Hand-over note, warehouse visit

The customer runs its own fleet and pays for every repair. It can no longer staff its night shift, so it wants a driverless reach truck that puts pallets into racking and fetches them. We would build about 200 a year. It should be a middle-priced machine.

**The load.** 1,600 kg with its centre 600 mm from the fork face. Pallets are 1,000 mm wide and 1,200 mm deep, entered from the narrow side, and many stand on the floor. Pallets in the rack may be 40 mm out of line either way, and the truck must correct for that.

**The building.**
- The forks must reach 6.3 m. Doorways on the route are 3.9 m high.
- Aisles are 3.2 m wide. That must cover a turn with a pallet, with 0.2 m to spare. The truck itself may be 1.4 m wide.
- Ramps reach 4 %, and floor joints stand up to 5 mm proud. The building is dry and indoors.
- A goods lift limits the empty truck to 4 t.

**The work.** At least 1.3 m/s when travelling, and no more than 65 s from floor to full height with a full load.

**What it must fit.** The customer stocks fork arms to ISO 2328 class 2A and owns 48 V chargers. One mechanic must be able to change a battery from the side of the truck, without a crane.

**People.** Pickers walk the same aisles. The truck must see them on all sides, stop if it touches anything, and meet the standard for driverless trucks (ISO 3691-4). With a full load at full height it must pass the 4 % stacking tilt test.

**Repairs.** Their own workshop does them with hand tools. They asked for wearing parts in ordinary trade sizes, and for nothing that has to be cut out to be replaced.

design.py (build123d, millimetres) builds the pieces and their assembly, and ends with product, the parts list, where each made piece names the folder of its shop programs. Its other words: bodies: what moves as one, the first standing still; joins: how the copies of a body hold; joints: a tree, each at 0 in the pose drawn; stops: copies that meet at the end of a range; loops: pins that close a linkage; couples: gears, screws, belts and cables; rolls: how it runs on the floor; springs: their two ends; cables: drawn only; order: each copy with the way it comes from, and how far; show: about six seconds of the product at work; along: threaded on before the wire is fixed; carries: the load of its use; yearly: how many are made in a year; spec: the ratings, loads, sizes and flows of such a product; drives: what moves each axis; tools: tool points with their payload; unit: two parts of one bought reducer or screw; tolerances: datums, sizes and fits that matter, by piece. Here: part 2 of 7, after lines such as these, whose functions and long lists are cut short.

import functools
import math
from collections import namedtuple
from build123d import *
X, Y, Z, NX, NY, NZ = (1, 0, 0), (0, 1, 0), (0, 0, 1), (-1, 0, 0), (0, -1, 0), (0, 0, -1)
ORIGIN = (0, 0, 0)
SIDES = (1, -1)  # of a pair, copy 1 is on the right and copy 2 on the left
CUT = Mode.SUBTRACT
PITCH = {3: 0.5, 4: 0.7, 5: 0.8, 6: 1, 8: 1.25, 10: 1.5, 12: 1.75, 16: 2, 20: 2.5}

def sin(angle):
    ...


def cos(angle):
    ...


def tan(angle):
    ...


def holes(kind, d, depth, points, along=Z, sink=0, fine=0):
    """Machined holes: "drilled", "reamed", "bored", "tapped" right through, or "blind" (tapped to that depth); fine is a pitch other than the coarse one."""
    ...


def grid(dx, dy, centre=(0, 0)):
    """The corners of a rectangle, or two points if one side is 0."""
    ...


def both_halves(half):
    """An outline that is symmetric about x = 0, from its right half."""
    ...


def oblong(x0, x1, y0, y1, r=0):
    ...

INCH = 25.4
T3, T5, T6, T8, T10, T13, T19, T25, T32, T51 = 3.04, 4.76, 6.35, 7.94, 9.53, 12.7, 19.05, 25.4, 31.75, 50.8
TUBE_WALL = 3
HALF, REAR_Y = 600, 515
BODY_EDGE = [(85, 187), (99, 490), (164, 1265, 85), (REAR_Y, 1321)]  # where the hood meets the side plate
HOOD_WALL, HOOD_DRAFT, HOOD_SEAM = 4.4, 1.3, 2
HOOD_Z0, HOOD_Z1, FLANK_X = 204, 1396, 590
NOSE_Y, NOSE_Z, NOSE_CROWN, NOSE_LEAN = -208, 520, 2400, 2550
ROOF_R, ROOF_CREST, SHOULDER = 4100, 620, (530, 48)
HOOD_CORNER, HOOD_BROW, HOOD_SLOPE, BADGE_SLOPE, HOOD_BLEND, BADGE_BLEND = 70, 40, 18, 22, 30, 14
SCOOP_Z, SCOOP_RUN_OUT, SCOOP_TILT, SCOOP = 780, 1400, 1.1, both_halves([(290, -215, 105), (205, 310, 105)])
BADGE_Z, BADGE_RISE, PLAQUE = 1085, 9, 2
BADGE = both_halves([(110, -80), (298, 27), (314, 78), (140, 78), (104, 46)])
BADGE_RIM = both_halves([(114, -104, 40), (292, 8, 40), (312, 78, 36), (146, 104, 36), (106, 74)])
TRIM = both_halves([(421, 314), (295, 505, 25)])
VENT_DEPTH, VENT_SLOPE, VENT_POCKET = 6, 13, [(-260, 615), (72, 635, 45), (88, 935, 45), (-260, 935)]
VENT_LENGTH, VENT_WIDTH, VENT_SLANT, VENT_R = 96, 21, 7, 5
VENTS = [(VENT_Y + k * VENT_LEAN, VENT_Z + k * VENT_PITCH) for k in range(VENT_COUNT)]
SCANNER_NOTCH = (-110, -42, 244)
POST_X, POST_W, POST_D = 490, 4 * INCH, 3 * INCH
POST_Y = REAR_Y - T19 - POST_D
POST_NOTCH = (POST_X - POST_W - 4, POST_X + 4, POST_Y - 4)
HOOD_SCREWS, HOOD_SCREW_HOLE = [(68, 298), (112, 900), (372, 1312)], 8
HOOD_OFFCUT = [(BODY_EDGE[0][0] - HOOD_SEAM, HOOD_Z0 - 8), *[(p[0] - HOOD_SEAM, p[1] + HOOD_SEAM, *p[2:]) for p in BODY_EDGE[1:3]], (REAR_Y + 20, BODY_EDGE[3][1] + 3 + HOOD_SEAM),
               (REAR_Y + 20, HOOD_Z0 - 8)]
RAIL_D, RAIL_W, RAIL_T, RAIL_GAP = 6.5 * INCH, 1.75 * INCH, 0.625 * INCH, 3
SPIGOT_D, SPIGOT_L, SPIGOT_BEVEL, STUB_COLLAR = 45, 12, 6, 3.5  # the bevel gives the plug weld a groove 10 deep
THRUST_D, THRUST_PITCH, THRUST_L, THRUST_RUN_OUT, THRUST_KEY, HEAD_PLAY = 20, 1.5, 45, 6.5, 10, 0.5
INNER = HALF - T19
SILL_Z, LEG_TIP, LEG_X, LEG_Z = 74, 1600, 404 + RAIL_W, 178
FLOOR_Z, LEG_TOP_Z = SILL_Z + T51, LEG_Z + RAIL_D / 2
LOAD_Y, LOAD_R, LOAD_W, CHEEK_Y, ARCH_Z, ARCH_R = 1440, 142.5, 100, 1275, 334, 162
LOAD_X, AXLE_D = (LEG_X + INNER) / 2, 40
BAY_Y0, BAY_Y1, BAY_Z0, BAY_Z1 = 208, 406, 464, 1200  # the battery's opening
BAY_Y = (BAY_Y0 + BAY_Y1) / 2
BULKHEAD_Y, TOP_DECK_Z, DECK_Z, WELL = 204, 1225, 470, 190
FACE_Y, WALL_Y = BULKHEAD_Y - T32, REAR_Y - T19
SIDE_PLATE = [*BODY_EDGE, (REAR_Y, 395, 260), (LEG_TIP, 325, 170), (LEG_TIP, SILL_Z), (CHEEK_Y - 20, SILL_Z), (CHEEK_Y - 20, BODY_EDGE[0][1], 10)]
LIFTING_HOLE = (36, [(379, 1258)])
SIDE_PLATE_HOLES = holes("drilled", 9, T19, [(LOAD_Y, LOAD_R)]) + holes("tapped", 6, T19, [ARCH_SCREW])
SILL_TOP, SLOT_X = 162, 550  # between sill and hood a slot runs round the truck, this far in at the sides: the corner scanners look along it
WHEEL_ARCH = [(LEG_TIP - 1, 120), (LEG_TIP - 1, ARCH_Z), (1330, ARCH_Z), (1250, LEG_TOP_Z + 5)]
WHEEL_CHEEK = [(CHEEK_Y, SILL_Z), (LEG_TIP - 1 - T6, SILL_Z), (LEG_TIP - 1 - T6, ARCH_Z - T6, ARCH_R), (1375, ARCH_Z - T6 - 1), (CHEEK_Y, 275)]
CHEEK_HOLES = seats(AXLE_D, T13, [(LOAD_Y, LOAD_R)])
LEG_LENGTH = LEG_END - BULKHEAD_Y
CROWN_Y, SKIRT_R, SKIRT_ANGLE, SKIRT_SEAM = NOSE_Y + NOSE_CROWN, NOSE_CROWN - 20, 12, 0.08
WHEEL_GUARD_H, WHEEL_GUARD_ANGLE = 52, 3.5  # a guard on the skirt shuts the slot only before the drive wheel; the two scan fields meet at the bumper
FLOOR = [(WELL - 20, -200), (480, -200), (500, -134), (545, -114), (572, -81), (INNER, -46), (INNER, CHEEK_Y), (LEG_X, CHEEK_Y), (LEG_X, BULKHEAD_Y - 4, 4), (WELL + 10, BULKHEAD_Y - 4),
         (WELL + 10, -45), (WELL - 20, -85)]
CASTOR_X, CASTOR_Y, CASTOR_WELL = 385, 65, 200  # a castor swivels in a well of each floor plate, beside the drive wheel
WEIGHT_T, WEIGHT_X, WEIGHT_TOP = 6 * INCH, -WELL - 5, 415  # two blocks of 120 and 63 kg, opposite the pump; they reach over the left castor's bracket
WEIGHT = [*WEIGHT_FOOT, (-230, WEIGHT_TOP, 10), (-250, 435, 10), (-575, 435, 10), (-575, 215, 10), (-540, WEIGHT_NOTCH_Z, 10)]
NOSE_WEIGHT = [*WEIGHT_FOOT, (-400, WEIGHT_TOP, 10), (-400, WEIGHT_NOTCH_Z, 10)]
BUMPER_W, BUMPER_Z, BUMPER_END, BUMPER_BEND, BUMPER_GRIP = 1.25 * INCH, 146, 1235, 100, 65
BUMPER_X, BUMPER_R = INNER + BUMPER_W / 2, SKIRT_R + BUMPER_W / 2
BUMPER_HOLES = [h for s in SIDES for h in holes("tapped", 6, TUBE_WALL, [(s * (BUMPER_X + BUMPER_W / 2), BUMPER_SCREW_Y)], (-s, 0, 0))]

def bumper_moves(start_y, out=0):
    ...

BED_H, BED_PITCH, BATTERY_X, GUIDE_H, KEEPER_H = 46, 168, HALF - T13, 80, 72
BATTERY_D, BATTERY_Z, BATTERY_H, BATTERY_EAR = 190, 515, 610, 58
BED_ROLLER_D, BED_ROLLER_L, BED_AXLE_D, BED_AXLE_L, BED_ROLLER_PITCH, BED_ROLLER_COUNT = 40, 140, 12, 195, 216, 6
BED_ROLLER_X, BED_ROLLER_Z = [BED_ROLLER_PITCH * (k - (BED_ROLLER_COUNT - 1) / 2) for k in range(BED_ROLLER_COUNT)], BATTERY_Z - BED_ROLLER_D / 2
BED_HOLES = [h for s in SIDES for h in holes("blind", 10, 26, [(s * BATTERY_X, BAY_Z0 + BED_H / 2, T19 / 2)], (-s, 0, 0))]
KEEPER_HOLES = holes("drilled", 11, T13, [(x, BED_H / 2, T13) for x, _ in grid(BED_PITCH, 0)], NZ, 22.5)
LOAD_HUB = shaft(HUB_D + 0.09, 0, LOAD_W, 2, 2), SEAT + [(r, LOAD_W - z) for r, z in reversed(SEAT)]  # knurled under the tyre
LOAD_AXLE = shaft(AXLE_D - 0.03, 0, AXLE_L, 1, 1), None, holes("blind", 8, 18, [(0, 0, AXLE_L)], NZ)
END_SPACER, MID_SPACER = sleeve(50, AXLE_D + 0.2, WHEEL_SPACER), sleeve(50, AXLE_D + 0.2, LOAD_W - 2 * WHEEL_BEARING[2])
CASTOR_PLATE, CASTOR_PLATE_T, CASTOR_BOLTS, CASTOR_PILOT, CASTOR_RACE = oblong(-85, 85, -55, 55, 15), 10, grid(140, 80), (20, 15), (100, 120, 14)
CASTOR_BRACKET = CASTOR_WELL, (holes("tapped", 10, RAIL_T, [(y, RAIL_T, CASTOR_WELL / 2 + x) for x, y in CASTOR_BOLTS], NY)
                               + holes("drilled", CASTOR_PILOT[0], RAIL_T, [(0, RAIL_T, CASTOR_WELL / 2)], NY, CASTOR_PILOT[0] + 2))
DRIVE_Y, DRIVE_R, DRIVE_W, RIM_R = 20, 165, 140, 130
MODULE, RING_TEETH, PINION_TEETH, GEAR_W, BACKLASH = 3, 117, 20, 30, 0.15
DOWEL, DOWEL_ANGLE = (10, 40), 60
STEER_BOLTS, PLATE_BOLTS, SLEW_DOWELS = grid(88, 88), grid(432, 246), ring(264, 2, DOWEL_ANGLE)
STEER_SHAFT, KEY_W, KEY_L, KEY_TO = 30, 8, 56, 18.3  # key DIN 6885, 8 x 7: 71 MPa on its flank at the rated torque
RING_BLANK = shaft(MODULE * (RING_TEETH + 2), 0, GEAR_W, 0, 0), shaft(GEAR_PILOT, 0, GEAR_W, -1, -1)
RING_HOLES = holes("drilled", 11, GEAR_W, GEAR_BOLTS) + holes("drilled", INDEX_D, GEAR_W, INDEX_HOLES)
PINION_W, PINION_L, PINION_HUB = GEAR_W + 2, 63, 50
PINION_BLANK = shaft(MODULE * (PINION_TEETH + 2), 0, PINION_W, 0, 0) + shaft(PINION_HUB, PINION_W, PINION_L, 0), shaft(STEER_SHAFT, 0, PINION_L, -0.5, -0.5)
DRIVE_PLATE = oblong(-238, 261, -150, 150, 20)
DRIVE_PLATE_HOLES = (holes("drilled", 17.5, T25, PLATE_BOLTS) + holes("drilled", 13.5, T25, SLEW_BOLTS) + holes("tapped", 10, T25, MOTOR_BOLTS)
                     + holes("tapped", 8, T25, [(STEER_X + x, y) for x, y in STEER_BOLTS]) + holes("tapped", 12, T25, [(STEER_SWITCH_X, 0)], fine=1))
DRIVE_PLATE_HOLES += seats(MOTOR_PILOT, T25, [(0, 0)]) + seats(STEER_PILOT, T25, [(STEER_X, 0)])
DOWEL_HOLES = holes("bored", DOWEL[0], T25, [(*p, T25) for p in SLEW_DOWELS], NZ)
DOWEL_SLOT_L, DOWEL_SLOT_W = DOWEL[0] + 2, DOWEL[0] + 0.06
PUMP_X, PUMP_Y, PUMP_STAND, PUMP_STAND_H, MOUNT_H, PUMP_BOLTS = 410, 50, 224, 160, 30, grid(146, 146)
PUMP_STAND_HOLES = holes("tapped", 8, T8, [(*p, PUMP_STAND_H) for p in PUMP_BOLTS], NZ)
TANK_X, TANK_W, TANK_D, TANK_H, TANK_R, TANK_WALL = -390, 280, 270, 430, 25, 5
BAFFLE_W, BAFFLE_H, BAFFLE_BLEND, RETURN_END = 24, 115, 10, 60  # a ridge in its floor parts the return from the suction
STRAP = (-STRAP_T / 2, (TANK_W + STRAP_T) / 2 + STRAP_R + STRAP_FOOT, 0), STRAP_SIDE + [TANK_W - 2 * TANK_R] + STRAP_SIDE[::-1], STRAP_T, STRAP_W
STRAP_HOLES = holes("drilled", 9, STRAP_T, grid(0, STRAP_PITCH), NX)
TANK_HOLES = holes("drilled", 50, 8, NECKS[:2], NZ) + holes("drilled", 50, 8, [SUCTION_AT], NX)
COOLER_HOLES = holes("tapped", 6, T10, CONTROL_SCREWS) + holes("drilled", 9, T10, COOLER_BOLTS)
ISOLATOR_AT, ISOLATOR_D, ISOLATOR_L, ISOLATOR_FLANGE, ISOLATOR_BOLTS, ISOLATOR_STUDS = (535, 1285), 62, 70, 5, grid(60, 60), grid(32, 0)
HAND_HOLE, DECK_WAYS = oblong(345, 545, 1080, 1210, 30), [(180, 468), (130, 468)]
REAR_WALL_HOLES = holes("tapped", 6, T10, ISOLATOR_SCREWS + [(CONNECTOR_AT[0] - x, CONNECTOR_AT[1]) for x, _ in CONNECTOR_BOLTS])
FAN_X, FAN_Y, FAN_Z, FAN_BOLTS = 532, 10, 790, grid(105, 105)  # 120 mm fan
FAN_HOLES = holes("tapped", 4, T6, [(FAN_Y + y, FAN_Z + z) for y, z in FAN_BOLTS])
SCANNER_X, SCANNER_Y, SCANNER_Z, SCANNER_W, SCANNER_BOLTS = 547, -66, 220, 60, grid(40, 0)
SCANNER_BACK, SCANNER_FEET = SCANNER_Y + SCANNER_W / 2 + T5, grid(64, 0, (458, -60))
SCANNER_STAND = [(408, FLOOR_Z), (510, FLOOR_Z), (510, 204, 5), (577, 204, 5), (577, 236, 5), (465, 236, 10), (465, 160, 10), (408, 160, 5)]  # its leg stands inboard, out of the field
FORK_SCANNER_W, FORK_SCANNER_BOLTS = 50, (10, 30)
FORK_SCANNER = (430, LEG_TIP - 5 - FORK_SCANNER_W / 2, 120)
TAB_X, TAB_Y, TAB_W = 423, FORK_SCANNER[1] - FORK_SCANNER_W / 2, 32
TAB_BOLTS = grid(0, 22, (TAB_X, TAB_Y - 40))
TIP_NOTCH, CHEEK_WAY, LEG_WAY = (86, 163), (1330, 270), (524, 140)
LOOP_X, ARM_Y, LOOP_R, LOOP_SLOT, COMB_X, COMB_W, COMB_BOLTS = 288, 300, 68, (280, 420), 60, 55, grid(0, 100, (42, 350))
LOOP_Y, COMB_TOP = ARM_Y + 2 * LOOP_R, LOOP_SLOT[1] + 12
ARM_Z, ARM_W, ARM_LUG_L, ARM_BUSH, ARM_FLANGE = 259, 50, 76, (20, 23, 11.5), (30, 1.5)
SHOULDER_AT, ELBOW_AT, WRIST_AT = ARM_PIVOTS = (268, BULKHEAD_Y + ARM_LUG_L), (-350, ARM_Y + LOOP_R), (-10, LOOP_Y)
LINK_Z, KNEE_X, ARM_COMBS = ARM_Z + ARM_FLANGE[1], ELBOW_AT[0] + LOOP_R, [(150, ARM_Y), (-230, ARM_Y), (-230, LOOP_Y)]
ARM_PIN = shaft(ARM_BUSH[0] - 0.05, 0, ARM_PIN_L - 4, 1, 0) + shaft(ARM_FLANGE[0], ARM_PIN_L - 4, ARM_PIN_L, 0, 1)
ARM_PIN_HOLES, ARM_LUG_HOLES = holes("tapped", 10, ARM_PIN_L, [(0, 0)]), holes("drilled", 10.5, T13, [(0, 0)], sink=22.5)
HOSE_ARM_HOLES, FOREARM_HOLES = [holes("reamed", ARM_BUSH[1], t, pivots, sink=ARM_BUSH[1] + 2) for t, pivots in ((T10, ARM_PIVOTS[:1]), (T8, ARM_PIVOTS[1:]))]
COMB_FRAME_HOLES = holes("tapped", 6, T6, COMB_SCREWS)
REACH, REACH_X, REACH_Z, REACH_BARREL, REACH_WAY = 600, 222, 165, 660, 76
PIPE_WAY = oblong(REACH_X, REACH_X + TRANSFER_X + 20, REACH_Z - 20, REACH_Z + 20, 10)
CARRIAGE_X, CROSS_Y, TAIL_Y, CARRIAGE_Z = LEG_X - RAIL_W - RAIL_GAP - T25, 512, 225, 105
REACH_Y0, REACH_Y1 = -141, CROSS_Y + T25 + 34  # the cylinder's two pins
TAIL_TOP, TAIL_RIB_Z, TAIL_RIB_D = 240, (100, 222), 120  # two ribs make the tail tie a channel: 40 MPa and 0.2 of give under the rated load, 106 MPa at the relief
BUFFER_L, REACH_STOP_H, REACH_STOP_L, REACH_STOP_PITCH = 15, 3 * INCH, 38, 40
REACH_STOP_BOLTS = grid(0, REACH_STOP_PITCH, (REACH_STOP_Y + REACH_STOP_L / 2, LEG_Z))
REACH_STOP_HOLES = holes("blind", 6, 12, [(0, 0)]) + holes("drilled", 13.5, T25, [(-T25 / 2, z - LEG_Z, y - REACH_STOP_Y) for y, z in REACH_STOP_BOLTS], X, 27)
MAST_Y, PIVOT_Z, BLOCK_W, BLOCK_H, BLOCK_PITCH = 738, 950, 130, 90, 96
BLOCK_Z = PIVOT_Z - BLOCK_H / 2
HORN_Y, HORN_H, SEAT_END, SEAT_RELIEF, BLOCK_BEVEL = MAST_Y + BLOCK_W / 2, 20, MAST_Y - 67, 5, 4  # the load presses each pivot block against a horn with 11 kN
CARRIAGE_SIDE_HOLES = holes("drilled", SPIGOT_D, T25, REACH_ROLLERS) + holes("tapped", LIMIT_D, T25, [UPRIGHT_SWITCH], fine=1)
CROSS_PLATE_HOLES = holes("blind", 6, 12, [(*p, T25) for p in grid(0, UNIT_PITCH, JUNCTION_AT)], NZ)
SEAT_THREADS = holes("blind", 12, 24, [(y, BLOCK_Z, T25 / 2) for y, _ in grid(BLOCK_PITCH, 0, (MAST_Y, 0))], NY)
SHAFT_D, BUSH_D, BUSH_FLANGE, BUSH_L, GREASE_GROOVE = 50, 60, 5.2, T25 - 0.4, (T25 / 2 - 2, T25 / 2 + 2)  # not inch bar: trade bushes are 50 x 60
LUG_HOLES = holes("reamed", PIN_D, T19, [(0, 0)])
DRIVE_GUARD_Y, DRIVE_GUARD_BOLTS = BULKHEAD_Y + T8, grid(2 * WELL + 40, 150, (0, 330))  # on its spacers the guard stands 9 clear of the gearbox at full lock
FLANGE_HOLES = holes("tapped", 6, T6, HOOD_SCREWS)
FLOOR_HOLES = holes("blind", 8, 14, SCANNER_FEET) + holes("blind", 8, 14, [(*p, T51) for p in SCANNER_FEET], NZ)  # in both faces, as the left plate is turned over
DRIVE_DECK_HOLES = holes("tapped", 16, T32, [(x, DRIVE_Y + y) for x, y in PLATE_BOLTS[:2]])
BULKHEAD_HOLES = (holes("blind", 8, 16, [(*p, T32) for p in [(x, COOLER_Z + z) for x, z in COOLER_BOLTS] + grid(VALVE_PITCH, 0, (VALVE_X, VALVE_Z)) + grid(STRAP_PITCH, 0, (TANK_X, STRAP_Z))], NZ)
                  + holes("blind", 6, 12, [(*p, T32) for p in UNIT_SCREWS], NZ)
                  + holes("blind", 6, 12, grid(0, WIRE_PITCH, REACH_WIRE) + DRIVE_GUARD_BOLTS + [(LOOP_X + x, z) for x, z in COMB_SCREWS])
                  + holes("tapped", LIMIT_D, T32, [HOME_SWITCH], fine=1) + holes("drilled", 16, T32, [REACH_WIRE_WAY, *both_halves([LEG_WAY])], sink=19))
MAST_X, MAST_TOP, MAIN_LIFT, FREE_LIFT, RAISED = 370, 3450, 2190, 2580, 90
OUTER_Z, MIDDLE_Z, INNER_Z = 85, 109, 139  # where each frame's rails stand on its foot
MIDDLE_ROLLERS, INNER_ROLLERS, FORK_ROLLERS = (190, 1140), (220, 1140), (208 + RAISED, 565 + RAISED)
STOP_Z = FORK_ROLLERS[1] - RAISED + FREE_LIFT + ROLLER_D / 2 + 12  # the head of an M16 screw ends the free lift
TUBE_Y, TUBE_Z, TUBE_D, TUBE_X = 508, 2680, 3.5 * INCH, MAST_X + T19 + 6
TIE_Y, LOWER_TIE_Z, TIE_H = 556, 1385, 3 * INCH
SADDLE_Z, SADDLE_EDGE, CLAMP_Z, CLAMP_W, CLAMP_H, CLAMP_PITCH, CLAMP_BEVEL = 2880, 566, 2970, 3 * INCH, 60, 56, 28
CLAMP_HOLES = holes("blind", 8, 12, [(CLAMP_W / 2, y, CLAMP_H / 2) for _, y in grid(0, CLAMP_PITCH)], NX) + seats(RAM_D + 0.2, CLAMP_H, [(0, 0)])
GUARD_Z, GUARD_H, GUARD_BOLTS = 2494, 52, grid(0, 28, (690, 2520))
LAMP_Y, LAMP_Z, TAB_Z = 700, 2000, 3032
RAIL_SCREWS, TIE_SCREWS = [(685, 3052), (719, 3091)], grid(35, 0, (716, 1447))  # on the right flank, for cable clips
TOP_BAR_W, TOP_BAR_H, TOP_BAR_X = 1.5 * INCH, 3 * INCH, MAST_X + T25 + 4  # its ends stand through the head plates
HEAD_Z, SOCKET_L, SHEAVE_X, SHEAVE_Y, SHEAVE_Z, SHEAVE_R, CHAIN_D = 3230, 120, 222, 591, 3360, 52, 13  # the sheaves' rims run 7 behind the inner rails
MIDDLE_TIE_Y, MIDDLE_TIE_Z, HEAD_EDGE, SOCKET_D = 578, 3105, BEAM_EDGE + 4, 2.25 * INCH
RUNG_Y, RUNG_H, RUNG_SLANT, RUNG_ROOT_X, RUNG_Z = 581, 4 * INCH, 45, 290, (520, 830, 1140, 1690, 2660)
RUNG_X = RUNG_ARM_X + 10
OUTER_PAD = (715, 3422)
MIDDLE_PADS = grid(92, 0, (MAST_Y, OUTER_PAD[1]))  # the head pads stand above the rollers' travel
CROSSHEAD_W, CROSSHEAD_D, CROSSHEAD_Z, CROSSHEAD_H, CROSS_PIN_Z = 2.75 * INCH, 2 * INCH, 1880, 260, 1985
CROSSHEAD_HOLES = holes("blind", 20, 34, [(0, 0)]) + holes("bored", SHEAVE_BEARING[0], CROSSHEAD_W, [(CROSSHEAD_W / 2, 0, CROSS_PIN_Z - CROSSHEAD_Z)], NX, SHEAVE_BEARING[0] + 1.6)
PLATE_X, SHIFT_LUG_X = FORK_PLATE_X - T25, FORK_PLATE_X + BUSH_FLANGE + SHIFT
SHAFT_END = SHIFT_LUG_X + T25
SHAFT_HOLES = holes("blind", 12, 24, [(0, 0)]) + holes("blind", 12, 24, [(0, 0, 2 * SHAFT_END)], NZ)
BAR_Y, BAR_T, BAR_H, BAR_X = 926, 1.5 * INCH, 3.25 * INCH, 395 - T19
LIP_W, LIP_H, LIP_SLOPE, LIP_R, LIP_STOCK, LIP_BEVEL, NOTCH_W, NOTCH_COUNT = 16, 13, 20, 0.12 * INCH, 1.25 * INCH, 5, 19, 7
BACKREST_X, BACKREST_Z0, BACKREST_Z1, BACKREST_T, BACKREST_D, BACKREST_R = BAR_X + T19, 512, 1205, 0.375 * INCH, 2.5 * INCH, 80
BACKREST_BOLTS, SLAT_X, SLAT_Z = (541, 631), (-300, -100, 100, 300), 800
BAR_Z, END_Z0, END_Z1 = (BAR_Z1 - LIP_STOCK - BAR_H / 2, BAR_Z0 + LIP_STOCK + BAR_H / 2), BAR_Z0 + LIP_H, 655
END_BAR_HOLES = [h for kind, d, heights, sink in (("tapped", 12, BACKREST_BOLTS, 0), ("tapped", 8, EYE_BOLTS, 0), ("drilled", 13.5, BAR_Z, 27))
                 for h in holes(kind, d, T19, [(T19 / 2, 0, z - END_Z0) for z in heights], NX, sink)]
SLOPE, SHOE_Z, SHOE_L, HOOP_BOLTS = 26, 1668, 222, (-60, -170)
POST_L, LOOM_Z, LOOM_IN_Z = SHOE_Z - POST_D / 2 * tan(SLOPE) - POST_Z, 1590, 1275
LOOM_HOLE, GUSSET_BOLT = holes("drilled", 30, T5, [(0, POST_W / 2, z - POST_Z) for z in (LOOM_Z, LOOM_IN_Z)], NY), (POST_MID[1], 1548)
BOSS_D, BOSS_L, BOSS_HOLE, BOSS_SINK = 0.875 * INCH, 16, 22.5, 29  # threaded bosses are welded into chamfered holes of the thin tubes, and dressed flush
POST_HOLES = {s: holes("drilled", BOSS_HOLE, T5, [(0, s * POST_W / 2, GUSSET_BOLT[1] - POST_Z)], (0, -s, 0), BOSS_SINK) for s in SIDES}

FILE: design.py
HOOP_X, HOOP_W, HOOP_H, HOOP_R, HOOP_END, HOOP_FRONT = 445, 3 * INCH, 1.5 * INCH, 260, 80, -588
HOOP_MOVES = [HOOP_END - HOOP_FRONT - HOOP_R, (90, HOOP_R), 2 * (HOOP_X - HOOP_R), (90, HOOP_R), HOOP_END - HOOP_FRONT - HOOP_R]
HOOP_HOLES = holes("drilled", BOSS_HOLE, T5, [(s * HOOP_X, y, -HOOP_H / 2) for s in SIDES for y in HOOP_BOLTS], sink=BOSS_SINK)
SHOE_HOLES = holes("drilled", 11, T13, [(HOOP_X, y) for y in HOOP_BOLTS])
HOOP_GUSSET = [(POST_Y + 12, 1525, 10), (POST_Y + POST_D - 12, 1525, 10), (POST_Y + POST_D, 1640), (POST_Y + POST_D, 1788, 10), (310, 1838, 30), (240, 1825, 10), (222, 1765), (POST_Y + 2, SHOE_Z)]
HOOP_DECK_Y, HOOP_TOP = -485, T13 + HOOP_H + T5
LIDAR_Y, SEAT_Z, SEAT_W, SEAT_D, PEDESTAL_W, LIDAR_BOLTS = -35, 2120, 124, 130, 3 * INCH, grid(92, 102)
LIDAR_Z, YOKE_Z, YOKE_H, YOKE_BOLTS = SEAT_Z + T19, 2108, 58, (-25, 25)
BEACON_X, BEACON_Y, BEACON_Z = -205, -22, 1975
CAMERA_X, CAMERA_Y, VISOR_L, VISOR_D, VISOR_Z = -168, -62, 200, 70, 2164
SEAT_HOLES = holes("drilled", 5.5, T19, LIDAR_BOLTS) + [h for s in SIDES for h in holes("blind", 6, 12, [(s * SEAT_W / 2, y, T19 / 2) for y in YOKE_BOLTS], (-s, 0, 0))]


def hoop_deck_z(y):
    return SHOE_Z + HOOP_TOP / cos(SLOPE) - (y - POST_Y) * tan(SLOPE)


# Control cabinet
CAB_X, CAB_Y0, CAB_Y1, CAB_Z0, CAB_Z1, CAB_LIP = 388, -75, 82, 1398, 1746, 25
CARRIER_X, CAB_Z, DOOR_GAP = POST_X - POST_W - T6, (CAB_Z0 + CAB_Z1) / 2, 1.5
DOOR_X, DOOR_Y, DOOR_RETURN = CAB_X + T3, CAB_Y0 - T3, 27
BUFFER_T, BUFFER_GAP, BUFFER_PADS = 3, 2, grid(100, 320, (0, CAB_Z))  # the locks draw each door onto two foam pads, and squeeze them by a third with 30 N
LIP_Y = CAB_Y0 + BUFFER_GAP
CARRIER = [(CAB_Y1, 1423), (185, 1423, 10), (POST_Y - 10, 1655), (POST_Y + 40, 1620), (POST_Y + 40, 1662), (250, 1765), (235, 1716), (CAB_Y1, 1716)]
CAB_BOLTS = grid(660, 240, (0, CAB_Z))
CAB_PLATE_HOLES = holes("tapped", 8, T10, CAB_BOLTS)
PANEL_HOLE = 22.5  # IEC 60947-5-1, 22 mm controls
SCREEN_AT, SCREEN_BODY, SCREEN_BOLTS = (-228, 1566), (226, 156), grid(252, 150)
PULL_X, PULL_Z, PULL_W, PULL_H = (36, -52), 1569, 30, 96
SWITCHES_AT, SWITCH_PLATE = (180, 1576), (140, 144, 1.52)
SWITCHES = grid(94, 97, SWITCHES_AT)
LOCKS, LOCK_D = grid(0, 262, (20, CAB_Z)), 19
HINGE_X, HINGE_Y, HINGE_Z, HINGE_PITCH, HINGE_LEAF = DOOR_X + 4, DOOR_Y + DOOR_RETURN + 4, (CAB_Z + 131, CAB_Z - 131), 24, 12
HINGE_SCREW_Z = [z + dz for z in HINGE_Z for _, dz in grid(0, HINGE_PITCH)]
SIDE_LAMP, SIDE_SOCKET, SIDE_STOP = (8, 1685), (8, 1592), (8, 1492)
CAB_SIDE_HOLES = holes("tapped", 3, T3, [(HINGE_Y + HINGE_LEAF, z) for z in HINGE_SCREW_Z])
AERIALS, TOP_GLAND, BACK_GLAND = [(-268, 0), (-222, 0)], (310, 35), (-335, LOOM_Z)
COMPUTER_AT, SAFETY_AT, RADIO_AT, BOARD_AT = (-30, 1560), (150, 1560), (-230, 1560), (290, 1560)
MODULE_PITCH, BOARD_W, BOARD_H, BOARD_T, BOARD_BOLTS, STANDOFF = 150, 100, 80, 2, grid(90, 70), 12
INPUT_PLUG = (-10, -30)
OUTPUT_PLUGS = {load: (12 * k - 30, 30) for k, load in enumerate(("beacon amber", "beacon red", "side lamps", "mast lamps", "buzzer", "fan"))}
MODULE_SCREWS = [p for centre in (COMPUTER_AT, SAFETY_AT, RADIO_AT) for p in grid(0, MODULE_PITCH, centre)]
BOARD_SCREWS = [(BOARD_AT[0] + x, BOARD_AT[1] + z) for x, z in BOARD_BOLTS]
CABINET_HOLES = holes("tapped", 3, T3, [(x, CAB_Y1, z) for x, z in MODULE_SCREWS], NY) + holes("drilled", 4.2, T3, [(x, CAB_Y1, z) for x, z in BOARD_SCREWS], NY)


def door_holes(s):
    return holes("tapped", 3, T3, [(s * DOOR_X, z, CAB_Y0 - HINGE_Y + HINGE_LEAF) for z in HINGE_SCREW_Z], (-s, 0, 0))


def web_holes(kind, d, places, s, foot, fine=0):
    """Holes through a rail's web, at the truck's (y, z)."""
    return holes(kind, d, RAIL_T, [(s * (y - MAST_Y), 0, z - foot) for y, z in places], Y, fine=fine)


# Channels: length, holes
LEG_CHANNEL = {s: (LEG_LENGTH, [h for kind, d, places in (("drilled", AXLE_D + 1, [(LOAD_Y, LOAD_R)]), ("tapped", 12, REACH_STOP_BOLTS))
                                for h in holes(kind, d, RAIL_T, [(s * (LEG_Z - z), 0, y - BULKHEAD_Y) for y, z in places], Y)]
                   + holes("tapped", 6, RAIL_T, [(-s * RAIL_D / 2, LEG_X - x, y - BULKHEAD_Y) for x, y in TAB_BOLTS], (s, 0, 0))) for s in SIDES}
OUTER_RAIL = {s: (MAST_TOP - OUTER_Z, web_holes("drilled", SPIGOT_D, [(MAST_Y, PIVOT_Z)], s, OUTER_Z) + web_holes("tapped", 8, [(LAMP_Y, LAMP_Z)] + GUARD_BOLTS * (s > 0), s, OUTER_Z)
                  + web_holes("tapped", 6, RAIL_SCREWS * (s > 0), s, OUTER_Z) + web_holes("tapped", THRUST_D, [OUTER_PAD], s, OUTER_Z, THRUST_PITCH)) for s in SIDES}
MIDDLE_RAIL = MAST_TOP - MIDDLE_Z, web_holes("drilled", SPIGOT_D, [(MAST_Y, z) for z in MIDDLE_ROLLERS], 1, MIDDLE_Z) + web_holes("tapped", THRUST_D, MIDDLE_PADS, 1, MIDDLE_Z, THRUST_PITCH)
INNER_RAIL = MAST_TOP - INNER_Z, web_holes("drilled", SPIGOT_D, [(MAST_Y, z) for z in INNER_ROLLERS], 1, INNER_Z) + web_holes("tapped", 16, [(MAST_Y, STOP_Z)], 1, INNER_Z)

# Sawn bar and tube: width, height (None if round), length, wall, mitre, holes
REACH_STOP = T25, REACH_STOP_H, REACH_STOP_L, 0, 0, REACH_STOP_HOLES
POST = POST_D, POST_W, POST_L, T5, SLOPE, POST_HOLES[1]
CABLE_POST = *POST[:-1], POST_HOLES[-1] + LOOM_HOLE
THREAD_BOSS = BOSS_D, None, BOSS_L, 0, 0, holes("tapped", 10, BOSS_L, [(0, 0)])
PEDESTAL = PEDESTAL_W, PEDESTAL_W, SEAT_Z - hoop_deck_z(LIDAR_Y), TUBE_WALL, SLOPE
BEACON_POST = 1.5 * INCH, None, BEACON_Z - hoop_deck_z(BEACON_Y), 0, SLOPE, holes("tapped", 16, 40, [(0, 0)])
TOP_BAR = TOP_BAR_W, TOP_BAR_H, 2 * TOP_BAR_X
TIE_TUBE = TUBE_D, None, 2 * TUBE_X, T6
MIDDLE_RUNG = T13, RUNG_H, 2 * RUNG_X
ROD_SOCKET = SOCKET_D, None, SOCKET_L, 0.375 * INCH
CROSSHEAD = CROSSHEAD_W, CROSSHEAD_D, CROSSHEAD_H, 0, 0, CROSSHEAD_HOLES
HOSE_KEEPER = 0.375 * INCH, None, CROSSHEAD_W, 1.5
RAM_CLAMP = CLAMP_W, CLAMP_W, CLAMP_H, 0, 0, CLAMP_HOLES
CARRIAGE_TIE = T19, TIE_H, 2 * PLATE_X
SHIFT_SHAFT = SHAFT_D, None, 2 * SHAFT_END, 0, 0, SHAFT_HOLES
FORK_BAR = BAR_T, BAR_H, 2 * BAR_X, 0, 0, holes("blind", 12, 30, [(0, 0)]) + holes("blind", 12, 30, [(0, 0, 2 * BAR_X)], NZ)
FORK_LIP = BAR_T, LIP_STOCK, BAR_X  # each bar's edge is milled in two halves and butt-welded on, as the bar is longer than the mill's travel
END_BAR = T19, BAR_T, END_Z1 - END_Z0, 0, 0, END_BAR_HOLES
BACKREST_RAIL = BACKREST_D, BACKREST_T, 2 * BACKREST_X
BACKREST_SLAT = BACKREST_T, BAR_T, BACKREST_Z1 - SLAT_Z - 1.5 * BACKREST_T


# ---------------------------------------------------------------- sketches and features


def outline(points):
    """A closed sketch through (x, y) or (x, y, corner radius)."""
    corners = [p[:2] for p in points]
    if sum(a[0] * b[1] - a[1] * b[0] for a, b in zip(corners, corners[1:] + corners[:1])) < 0:
        corners.reverse()
    with BuildSketch(mode=Mode.PRIVATE) as sketch:
        Polygon(*corners, align=None)
        for p in points:
            if p[2:] and p[2]:
                fillet(sketch.vertices().sort_by_distance((p[0], p[1], 0))[0], p[2])
    return sketch.sketch.face()


def pad(points, height, plane=Plane.XY, mode=Mode.ADD):
    extrude(plane * outline(points), height, dir=plane.z_dir, mode=mode)


def block(x0, x1, y0, y1, z0, z1, r=0, mode=Mode.ADD):
    pad(oblong(x0, x1, y0, y1, r), z1 - z0, Plane.XY.offset(z0), mode)


def slab(w, h, z0, z1, r=0, mode=Mode.ADD):
    block(-w / 2, w / 2, -h / 2, h / 2, z0, z1, r, mode)


def boss(d, length, start=ORIGIN, way=Z, mode=Mode.ADD):
    with BuildSketch(Plane(origin=(*start, 0)[:3], z_dir=way), mode=Mode.PRIVATE) as sketch:
        Circle(d / 2)
    extrude(sketch.sketch, length, dir=way, mode=mode)


def pierce(d, points, depth):
    for point in points:
        boss(d, depth, point, mode=CUT)


def spin(profile, plane=Plane.XY, mode=Mode.ADD):
    """Revolves a half section of (radius, height) about the plane's z."""
    revolve(plane.location * (Plane.XZ * outline(profile)), Axis(plane.origin, plane.z_dir), mode=mode)


def drill(bores):
    for b in bores:
        r = b.d / 2
        mouth = [(0, 0), (b.sink / 2, 0), (r, b.sink / 2 - r)] if b.sink else [(0, 0), (r, 0)]
        end = [(r, b.depth), (0, b.depth)]
        if b.kind == "blind":
            core, deep = r - PITCH[b.d] / 2, b.depth + 3 * PITCH[b.d]
            end = [(r, b.depth), (core, b.depth), (core, deep), (0, deep + core * tan(31))]
        spin(mouth + end, Plane(origin=b.at, z_dir=b.along), CUT)


def fold(path, t, r, width, plane=Plane.XY, mode=Mode.ADD):
    """Bent sheet: one face follows the path, the metal lies to its left, and the bends have the inside radius r."""
    ways = [(Vector(b) - Vector(a)).normalized() for a, b in zip(path, path[1:])]
    near, far = [], []
    for p, a, b in zip(path, ways[:1] + ways, ways + ways[-1:]):
        q, turn = Vector(p) + Vector(Z).cross(a + b) * (t / (1 + a.dot(b))), a.cross(b).Z
        radii = (0, 0) if abs(turn) < 1e-6 else (r + t, r) if turn > 0 else (r, r + t)
        near.append((*p, radii[0]))
        far.append((q.X, q.Y, radii[1]))
    pad(near + far[::-1], width, plane, mode)


def centre_line(start, moves):
    """A bender's path in the XY plane that sets out toward -y: a length is fed, an (angle, radius) bent to the right."""
    here, way, edges = Vector(start), Vector(NY), []
    for move in moves:
        if isinstance(move, tuple):
            centre = here + way.cross(Vector(Z)) * math.copysign(move[1], move[0])
            edges.append(Edge.make_three_point_arc(*[centre + (here - centre).rotate(Axis.Z, -move[0] * f) for f in (0, 0.5, 1)]))
            way = way.rotate(Axis.Z, -move[0])
        else:
            edges.append(Edge.make_line(here, here + way * move))
        here = edges[-1] @ 1
    return Wire(edges)


def plate(points, t, windows=(), rounds=(), bores=()):
    """Cut plate: its outline, windows, cut holes (diameter, centres) and machined holes."""
    with BuildPart() as piece:
        pad(points, t)
        for window in windows:
            pad(window, t, mode=CUT)
        for d, centres in rounds:
            pierce(d, centres, t)
        drill(bores)
    return piece.part


def bar(w, h, length, wall=0, mitre=0, bores=()):
    """Sawn bar or tube along z, round if h is None; the mitre at its top rises toward +x."""
    with BuildPart() as piece:
        with BuildSketch():
            if h is None:
                Circle(w / 2)
            elif wall:
                RectangleRounded(w, h, 2 * wall)
            else:
                Rectangle(w, h)
            if wall:
                offset(amount=-wall, mode=CUT)
        extrude(amount=length + w * tan(mitre))
        if mitre:
            split(bisect_by=Plane(origin=(0, 0, length), z_dir=(-sin(mitre), 0, cos(mitre))), keep=Keep.BOTTOM)
        drill(bores)
    return piece.part


def bent(start, moves, w, h, r=0, wall=0, bores=()):
    """Bar or tube, w wide in the plane of its bends."""
    with BuildPart() as piece:
        with BuildSketch(Plane(origin=start, x_dir=X, z_dir=NY)):
            add(outline(oblong(-w / 2, w / 2, -h / 2, h / 2, r)))
            if wall:
                offset(amount=-wall, mode=CUT)
        sweep(path=centre_line(start, moves))
        drill(bores)
    return piece.part


def turned(outside, inside=None, bores=()):
    """A turned piece from its outer and inner profiles of (radius, height), both from the bottom up."""
    with BuildPart() as piece:
        spin(outside + (inside or [(0, outside[0][1]), (0, outside[-1][1])])[::-1])
        drill(bores)
    return piece.part


# ---------------------------------------------------------------- hood


def on_nose(z):
    """The plane that touches the hood's front at that height, its z pointing out."""
    lean = math.degrees(math.asin((z - NOSE_Z) / NOSE_LEAN))
    return Plane(origin=(0, NOSE_Y + NOSE_LEAN * (1 - cos(lean)), z), x_dir=X, z_dir=(0, -cos(lean), sin(lean)))


def on_flank(s):
    """The hood's drafted flank, with the truck's y and z as its x and y."""
    return Plane(origin=(s * FLANK_X, 0, 0), x_dir=(s * sin(HOOD_DRAFT), cos(HOOD_DRAFT), 0), z_dir=(cos(HOOD_DRAFT), -s * sin(HOOD_DRAFT), 0))


@functools.cache
def nose(inset):
    """All that lies behind the crowned front: upright below, leaning back above."""
    r, centre = NOSE_CROWN - inset, NOSE_Y + NOSE_CROWN
    with BuildPart() as body:
        with BuildSketch(Plane.XY.offset(NOSE_Z), mode=Mode.PRIVATE) as plan:
            with BuildLine():
                arc = ThreePointArc(*[(r * sin(a), centre - r * cos(a)) for a in (-19, 0, 19)])
                Polyline(arc @ 1, (r * sin(19), 800), (-r * sin(19), 800), arc @ 0)
            make_face()
        revolve(plan.sketch.face(), Axis((0, NOSE_Y + NOSE_LEAN, NOSE_Z), NX), 30)
        extrude(plan.sketch.face(), NOSE_Z, dir=NZ)
    return body.part


def creases(body, least, most):
    """The edges at which the faces turn by an angle between these two."""
    normals = {}
    for face in body.faces():
        for edge in face.edges():
            normals.setdefault(edge, []).append(face.normal_at(edge @ 0.5))
    return [edge for edge, pair in normals.items() if least < pair[0].get_angle(pair[-1]) < most]


def blend(body, radius):
    """Rounds the shallow creases."""
    fillet(creases(body, 5, 45), radius)


def sloped(points, plane, low, high, slope=HOOD_SLOPE):
    """A body with gently sloping walls that has this outline on the plane, and narrows from low to high."""
    ways = [(Vector(b[:2]) - Vector(a[:2])).normalized() for a, b in zip(points, points[1:] + points[:1])]
    sections = []
    for h in (low, high):
        moved, run = [], h / tan(slope)
        for p, a, b in zip(points, ways[-1:] + ways, ways):
            q = Vector(p[:2]) + Vector(Z).cross(a + b) * (run / (1 + a.dot(b)))
            moved.append((q.X, q.Y, p[2] - math.copysign(1, a.cross(b).Z) * run if p[2:] else 0))
        sections.append(plane.offset(h) * outline(moved))
    with BuildPart() as body:
        loft(sections, ruled=True)
    return body.part


@functools.cache
def hood_body(inset):
    """The hood as a solid, that far under its skin; it runs past the trimmed edges."""
    (x, drop), slide = SHOULDER, inset / cos(HOOD_SLOPE)
    roof_axis = Axis((0, ROOF_CREST, HOOD_Z1 - ROOF_R), X)
    with BuildPart() as body:
        pad(both_halves([(FLANK_X - inset + y * tan(HOOD_DRAFT), y) for y in (-300, REAR_Y + 30)]), 1400, Plane.XY.offset(HOOD_Z0 - 30))
        add(nose(inset), mode=Mode.INTERSECT)
        fillet([e for e in body.edges() if abs(e.center().X) > 500 and e.center().Y < 0 and 250 < e.center().Z < 1300], HOOD_CORNER - inset)
        with BuildSketch(Plane.XZ.offset(-ROOF_CREST), mode=Mode.PRIVATE) as roof:
            add(outline(both_halves([(2 * HALF - x, 0), (2 * HALF - x, HOOD_Z1 - 2 * drop), (x, HOOD_Z1, 90)])))
            if inset:
                offset(amount=-inset)
        revolve(roof.sketch.face(), roof_axis, 22, mode=Mode.INTERSECT)
        fillet([e for e in body.edges() if e.bounding_box().min.Z > 1200 and e.center().Y < REAR_Y and (e.center().Y < 100 or abs(e.center().X) > 580)], HOOD_BROW - inset)
        # the scoop down the middle
        with BuildPart(mode=CUT):
            inward = Plane(origin=on_nose(SCOOP_Z).origin, x_dir=NX, z_dir=-on_nose(SCOOP_Z).z_dir)
            add(sloped(SCOOP, inward.offset(slide + 15), -20, 32))
            add(nose(inset).rotate(Axis(on_nose(SCOOP_RUN_OUT).origin, X), SCOOP_TILT), mode=CUT)
        # the vent pockets
        with BuildPart(mode=CUT):
            add(sloped(VENT_POCKET, on_flank(-1).offset(inset), -3, VENT_DEPTH, VENT_SLOPE))
            mirror(about=Plane.YZ)
        blend(body, HOOD_BLEND)
        # the raised seat of the badge
        with BuildPart():
            add(sloped(BADGE_RIM, on_nose(BADGE_Z).offset(-inset / cos(BADGE_SLOPE)), -36, 11, BADGE_SLOPE))
            seat = on_nose(BADGE_Z)
            boss(2 * (NOSE_CROWN + BADGE_RISE - inset), 400, seat.from_local_coords((0, -200, -NOSE_CROWN)), seat.y_dir, Mode.INTERSECT)
        blend(body, BADGE_BLEND)
    return body.part


def make_hood():
    with BuildPart() as piece:
        add(hood_body(0))
        add(hood_body(HOOD_WALL), mode=CUT)
        block(-HALF, HALF, 2 * NOSE_Y, REAR_Y, HOOD_Z0, HOOD_Z1, mode=Mode.INTERSECT)  # the rear corners are trimmed flush with the side plates
        for s in SIDES:
            flank = Plane.YZ.offset(s * HALF - 50)
            with BuildSketch(flank):
                with Locations(VENTS):
                    RectangleRounded(VENT_LENGTH, VENT_WIDTH, VENT_R, rotation=VENT_SLANT)
                with Locations(HOOD_SCREWS):
                    Circle(HOOD_SCREW_HOLE / 2)
                add(outline(oblong(*SCANNER_NOTCH[:2], HOOD_Z0 - 20, SCANNER_NOTCH[2], VENT_R)))
                add(outline(HOOD_OFFCUT))
            extrude(amount=100, mode=CUT)
            block(s * POST_NOTCH[0], s * POST_NOTCH[1], POST_NOTCH[2], REAR_Y + 20, HOOD_Z1 - 30, HOOD_Z1 + 10, VENT_R, CUT)
    return piece.part


def plaque(points, r):
    """Thin sheet bent to the radius r about y, its hollow face on the origin."""
    with BuildPart() as piece:
        with BuildSketch(Plane.XZ):
            with BuildLine():
                arcs = [ThreePointArc(*[(q * sin(a), q * cos(a) - r) for a in (-15, 0, 15)]) for q in (r, r + PLAQUE)]
                for end in (0, 1):
                    Line(arcs[0] @ end, arcs[1] @ end)
            make_face()
        extrude(amount=600, both=True)
        pad(points, 200, Plane.XY.offset(-100), Mode.INTERSECT)
    return piece.part


def make_badge_plate():
    return plaque(BADGE, NOSE_CROWN + BADGE_RISE)


def make_lower_trim():
    return plaque(TRIM, NOSE_CROWN)


# ---------------------------------------------------------------- chassis


def channel(length, bores):
    with BuildPart() as piece:
        pad(both_halves([(RAIL_D / 2, 0), (RAIL_D / 2, RAIL_W), (RAIL_D / 2 - RAIL_T, RAIL_W), (RAIL_D / 2 - RAIL_T, RAIL_T)]), length)
        drill(bores)
    return piece.part


def make_side_plate():
    return plate(SIDE_PLATE, T19, [oblong(BAY_Y0, BAY_Y1, BAY_Z0, BAY_Z1)], [LIFTING_HOLE], SIDE_PLATE_HOLES)


def make_bulkhead():
    """With an arch for the drive wheel and the reach cylinder, the scanners' slots, and a way for the hoses."""
    arch = [(WELL, 590, 30), (WELL, 210), (292, 210, 20), (292, FLOOR_Z), (SLOT_X, FLOOR_Z), (SLOT_X, HOOD_Z0 + 2, 4), (INNER, HOOD_Z0 + 2), (INNER, TOP_DECK_Z)]
    return plate(both_halves(arch), T32, [oblong(LOOP_X - 25, LOOP_X + 25, *LOOP_SLOT, 20)], bores=BULKHEAD_HOLES)


def make_floor_plate():
    with BuildPart() as piece:
        pad(FLOOR, T51)
        boss(2 * (SKIRT_R - T6), T51, (0, CROWN_Y), mode=Mode.INTERSECT)
        pierce(CASTOR_WELL, [(CASTOR_X, CASTOR_Y)], T51)
        drill(FLOOR_HOLES)
    return piece.part


def make_counterweight():
    return plate(WEIGHT, WEIGHT_T)


def make_nose_weight():
    return plate(NOSE_WEIGHT, WEIGHT_T)

def make_castor_bracket():
    """A length of mast channel that bridges the castor's well."""
    return channel(*CASTOR_BRACKET)


def make_castor_shim():
    return plate(CASTOR_PLATE, T3, rounds=[(11, CASTOR_BOLTS), (CASTOR_PILOT[0] + 0.2, [(0, 0)])])


def make_drive_deck():
    edge = [(WELL, -135), (520, -135), (560, -95), (560, FACE_Y), (WELL, FACE_Y), (WELL, DRIVE_Y + 45), (296, DRIVE_Y + 45, 15), (296, DRIVE_Y - 72, 15), (WELL, DRIVE_Y - 72)]
    return plate(edge, T32, [oblong(340, 480, 25, 140, 20)], bores=DRIVE_DECK_HOLES)


def make_battery_floor():
    return plate(oblong(-INNER, INNER, BULKHEAD_Y, WALL_Y), T13)


def make_rear_wall():
    return plate(both_halves([(INNER, BAY_Z0 - T13), (INNER, 1345), (510, HOOD_Z1 - 10)]), T10, [HAND_HOLE], [(ISOLATOR_D + 2, [ISOLATOR_AT])], REAR_WALL_HOLES)


def make_top_deck():
    """The connector's two leads rise through it in grommets."""
    return plate(oblong(-INNER, INNER, FACE_Y + 10, WALL_Y), T13, rounds=[(30, DECK_WAYS)])


def make_leg_channel(s):
    return channel(*LEG_CHANNEL[s])


def make_leg_top():
    return plate(oblong(LEG_X, INNER, BULKHEAD_Y, CHEEK_Y), T6)


def make_leg_web():
    """Closes the leg's box behind the scanner's slot."""
    return plate(oblong(BULKHEAD_Y, CHEEK_Y, FLOOR_Z, LEG_TOP_Z - T6), T6)


def make_sill():
    return plate(oblong(-10, CHEEK_Y, FLOOR_Z, SILL_TOP), T13)


def make_wheel_cheek():
    """Notched for the fork scanner, whose lead passes through it into the leg."""
    return plate(WHEEL_CHEEK, T13, [oblong(TAB_Y - 6, LEG_TIP + 10, *TIP_NOTCH, 3), centred(CHEEK_WAY, 44, 16, 7)], bores=CHEEK_HOLES)


def make_wheel_arch():
    """Its front ends above the fork scanner's field, and is notched on both sides to fit either leg."""
    width = INNER - LEG_X
    with BuildPart() as piece:
        fold(WHEEL_ARCH, T6, ARCH_R, width)
        for z in (0, width - T10):
            block(TAB_Y, LEG_TIP, SILL_Z, TIP_NOTCH[1], z, z + T10, mode=CUT)
    return piece.part


def skirt_strip(height, angle):
    with BuildPart() as piece:
        revolve(Plane.YZ * outline(oblong(0, T6, 0, height)), Axis((0, SKIRT_R, 0), Z), angle)
    return piece.part


def make_skirt():
    return skirt_strip(SILL_TOP - SILL_Z, SKIRT_ANGLE)


def make_wheel_guard():
    return skirt_strip(WHEEL_GUARD_H, 2 * WHEEL_GUARD_ANGLE)


def make_bumper_rail():
    return bent((BUMPER_X, BUMPER_END, 0), bumper_moves(BUMPER_END), BUMPER_W, BUMPER_W, 2 * TUBE_WALL, TUBE_WALL, BUMPER_HOLES)


def make_hood_flange():
    (y0, z0), (y1, z1), (y2, z2, _), (y3, z3) = BODY_EDGE
    low, high = (y0 + (y1 - y0) * (240 - z0) / (z1 - z0), 240), (410, z2 + (z3 - z2) * (410 - y2) / (y3 - y2))
    return plate([low, *BODY_EDGE[1:3], high, (410, 1325, 8), (130, 1295, 110), (64, 492), (50, 240, 8)], T6, bores=FLANGE_HOLES)


def make_scanner_bracket(s):
    with BuildPart() as piece:
        fold([(SCANNER_BACK - 48, FLOOR_Z), (SCANNER_BACK, FLOOR_Z), (SCANNER_BACK, 2 * SCANNER_Z)], T5, 5, 2 * HALF, Plane.YZ.offset(-HALF))
        pad([(s * x, *rest) for x, *rest in SCANNER_STAND], 100, Plane.XZ, Mode.INTERSECT)
        pierce(9, [(s * x, y, FLOOR_Z) for x, y in SCANNER_FEET], T5)
        for x, _ in SCANNER_BOLTS:
            boss(5.5, T5, (s * SCANNER_X + x, SCANNER_BACK, SCANNER_Z), NY, CUT)
    return piece.part


def make_fork_scanner_tab():
    """Hangs from the leg channel's top, over its end; it comes off to let the reach carriage out."""
    with BuildPart() as piece:
        fold([(TAB_Y, FORK_SCANNER[2]), (TAB_Y, LEG_TOP_Z + T5), (TAB_Y - 62, LEG_TOP_Z + T5)], T5, 6.2, TAB_W, Plane.YZ.offset(-TAB_W / 2))
        pierce(6.6, [(0, y, LEG_TOP_Z) for _, y in TAB_BOLTS], T5)
        for z in FORK_SCANNER_BOLTS:
            boss(5.5, T5, (0, TAB_Y, FORK_SCANNER[2] + z), NY, CUT)
    return piece.part


def make_fan_bracket():
    return plate(oblong(FAN_Y - 68, FAN_Y + 68, DECK_Z, FAN_Z + 68), T6, rounds=[(114, [(FAN_Y, FAN_Z)])], bores=FAN_HOLES)


def make_battery_bed():
    """The rollers' axles drop into its notches."""
    half, floor = BED_AXLE_D / 2 + 0.25, BED_ROLLER_Z - BED_AXLE_D / 2
    return plate(oblong(-BATTERY_X, BATTERY_X, BAY_Z0, BAY_Z0 + BED_H), T19, [oblong(x - half, x + half, floor, BATTERY_Z, 3) for x in BED_ROLLER_X], bores=BED_HOLES)


def make_battery_guide():
    return plate(oblong(-INNER, INNER, BAY_Z0, BAY_Z0 + GUIDE_H), T5)


def make_battery_keeper():
    return plate(oblong(BAY_Y0 - BAY_Y + 1, BAY_Y1 - BAY_Y - 1, 1, KEEPER_H, 3), T13, bores=KEEPER_HOLES)


def make_load_hub():
    return turned(*LOAD_HUB)


def make_load_axle():
    return turned(*LOAD_AXLE)


def make_end_spacer():
    return turned(*END_SPACER)


def make_mid_spacer():
    return turned(*MID_SPACER)


# ---------------------------------------------------------------- drive and hydraulic supply


def make_drive_plate():
    with BuildPart() as piece:
        pad(DRIVE_PLATE, T25)
        drill(DRIVE_PLATE_HOLES + DOWEL_HOLES)
        with BuildSketch(), Locations(SLEW_DOWELS[1]):
            SlotOverall(DOWEL_SLOT_L, DOWEL_SLOT_W, rotation=DOWEL_ANGLE)
        extrude(amount=T25, mode=CUT)
    return piece.part


def make_drive_guard():
    """Shuts the bulkhead's arch behind wheel and steering gears."""
    return plate(both_halves([(WELL - 5, FLOOR_Z, 10), (WELL - 5, 202, 10), (WELL + 35, 202, 10), (WELL + 35, 430, 10)]), T3, rounds=[(6.6, DRIVE_GUARD_BOLTS)])


def make_guard_spacer():
    return plate(oblong(WELL + 2, WELL + 35, 214, 430, 5), T8, rounds=[(8, DRIVE_GUARD_BOLTS[:2])])


def gear_face(teeth):
    """Involute teeth of 20 degrees, one of them on +x."""
    pitch = MODULE * teeth / 2
    base, root, tip = pitch * cos(20), pitch - 1.25 * MODULE, pitch + MODULE

    def involute(r):
        angle = math.acos(min(base / r, 1))
        return math.degrees(math.tan(angle) - angle)

    def point(r, tooth, flank):
        angle = 360 * tooth / teeth + flank * (90 / teeth - math.degrees(BACKLASH / 2 / pitch) + involute(pitch) - involute(r))
        return (r * cos(angle), r * sin(angle), 0)

    radii, edges = [max(base, root) + (tip - max(base, root)) * f for f in (0, 0.1, 0.3, 0.6, 1)], []
    for k in range(teeth):
        edges += [Edge.make_spline([point(r, k, flank) for r in radii]) for flank in SIDES]
        edges += [Edge.make_line(point(root, k, flank), point(base, k, flank)) for flank in SIDES if base > root]
        edges += [Edge.make_line(point(tip, k, -1), point(tip, k, 1)), Edge.make_line(point(root, k, 1), point(root, k + 1, -1))]
    return Face(Wire.combine(edges)[0])


def make_ring_gear():
    with BuildPart() as piece:
        extrude(gear_face(RING_TEETH), GEAR_W, dir=Z)
        spin([(0, 0), *RING_BLANK[1], (0, GEAR_W)], mode=CUT)
        drill(RING_HOLES)
    return piece.part


def make_steering_pinion():
    with BuildPart() as piece:
        extrude(gear_face(PINION_TEETH), PINION_W, dir=Z)
        spin([(0, PINION_W), *PINION_BLANK[0][2:], (0, PINION_L)])
        spin([(0, 0), *PINION_BLANK[1], (0, PINION_L)], mode=CUT)
        block(0, KEY_TO, -KEY_W / 2, KEY_W / 2, 0, PINION_L, mode=CUT)
    return piece.part


def make_end_washer():
    with BuildPart() as piece:
        boss(42, T5)
        boss(11, T5, mode=CUT)
    return piece.part


def make_pump_stand():
    half = PUMP_STAND / 2
    with BuildPart() as piece:
        fold([(half, 0), (half, PUMP_STAND_H), (-half, PUMP_STAND_H), (-half, 0)], T8, 10, 200, Plane.XZ.offset(-100))
        boss(140, T8, (0, 0, PUMP_STAND_H), NZ, CUT)
        pad(both_halves([(25, 35, 15), (55, 115, 15)]), PUMP_STAND, Plane.YZ.offset(-half), CUT)
        drill(PUMP_STAND_HOLES)
    return piece.part


def tank_body(inset):
    half = BAFFLE_W / 2 + inset
    with BuildPart() as body:
        slab(TANK_W - 2 * inset, TANK_D - 2 * inset, inset, TANK_H - inset)
        fillet(body.edges(), TANK_R - inset)
        with BuildSketch(Plane.XZ):
            SlotOverall(2 * (BAFFLE_H + inset), 2 * half, rotation=90)
        extrude(amount=TANK_D, both=True, mode=CUT)
        fillet(creases(body, 80, 100), BAFFLE_BLEND - inset)
    return body.part


def make_oil_tank():
    with BuildPart() as piece:
        add(tank_body(0))
        add(tank_body(TANK_WALL), mode=CUT)
        drill(TANK_HOLES)
    return piece.part


def make_tank_strap():
    return bent(*STRAP, bores=STRAP_HOLES)


def make_cooling_plate():
    return plate(oblong(-330, 330, -108, 108, 10), T10, bores=COOLER_HOLES)


# ---------------------------------------------------------------- reach carriage


def make_carriage_side(stock=0):
    """As cut, the pivot block's seat and the horn have stock on them for grinding."""
    relief = [(HORN_Y - stock, BLOCK_Z + SEAT_RELIEF + stock), (HORN_Y + SEAT_RELIEF, BLOCK_Z, 3), (HORN_Y, BLOCK_Z - SEAT_RELIEF, 3), (HORN_Y - SEAT_RELIEF - stock, BLOCK_Z + stock)]
    seat = [(HORN_Y - stock, BLOCK_Z + HORN_H), *relief, (SEAT_END, BLOCK_Z + stock), (SEAT_END, BLOCK_Z - 6)]
    horn = [(MAST_Y + 67, BLOCK_Z - 90, 60), (HORN_Y + 25, BLOCK_Z - 30, 20), (HORN_Y + 25, BLOCK_Z + HORN_H, 5)]
    edge = [(TAIL_Y, CARRIAGE_Z), (890, CARRIAGE_Z, 20), (890, 235, 20), (MAST_Y + 67, 275, 60), *horn, *seat, (CROSS_Y, 800), (CROSS_Y, TAIL_TOP, 60), (TAIL_Y, TAIL_TOP)]
    return plate(edge, T25, bores=CARRIAGE_SIDE_HOLES + SEAT_THREADS * (not stock))


def make_cross_plate():
    edge = both_halves([(65, 215, 20), (65, CARRIAGE_Z), (CARRIAGE_X, CARRIAGE_Z), (CARRIAGE_X, 790), (310, 790), (310, 560, 30)])
    return plate(edge, T25, [oblong(-270, 270, 260, 440, 30), PIPE_WAY], [(REACH_WAY, [(REACH_X, REACH_Z)])], CROSS_PLATE_HOLES)


def make_anchor_lug():
    root = FLOOR_Z - REACH_Z
    return plate([(-24, root), (58, root), (58, root + 10), (22, root + 10, 5), (22, 24, 20), (-24, 24, 20)], T19, bores=LUG_HOLES)


def make_reach_lug():
    """Its root bridges the cylinder's gland."""
    root = CROSS_Y + T25 - REACH_Y1
    return plate([(root, -59), (root + 10, -59), (24, -24, 20), (24, 24, 20), (root + 10, 59), (root, 59)], T19, [oblong(root - 10, root + 9, -33, 33, 3)], bores=LUG_HOLES)


def make_reach_stop():
    return bar(*REACH_STOP)


def arm_link(points, t, bores):
    """A cranked strip with round ends."""
    with BuildPart() as piece:
        with BuildSketch():
            for a, b in zip(points, points[1:]):
                SlotCenterPoint((Vector(a) + Vector(b)) / 2, b, ARM_W)
        extrude(amount=t)
        drill(bores)
    return piece.part


def make_hose_arm():
    """It ends short of the elbow, on a lug that reaches under the forearm."""
    return arm_link([SHOULDER_AT, (LOOP_X - LOOP_R, ARM_Y), (KNEE_X, ARM_Y), (ELBOW_AT[0] + 40, ELBOW_AT[1] - 40)], T10, HOSE_ARM_HOLES)


def make_hose_forearm():
    return arm_link([ELBOW_AT, (KNEE_X, LOOP_Y), WRIST_AT], T8, FOREARM_HOLES)


def make_arm_lug():
    half = ARM_W / 2
    return plate(both_halves([(half, -ARM_LUG_L), (half, half, half - 3)]), T13, bores=ARM_LUG_HOLES)


def make_arm_pin():
    return turned(ARM_PIN, bores=ARM_PIN_HOLES)


def make_comb_frame():
    return plate(oblong(-COMB_W, COMB_W, LINK_Z + T10, COMB_TOP, 5), T6, [oblong(-25, 25, *LOOP_SLOT, 20)], bores=COMB_FRAME_HOLES)
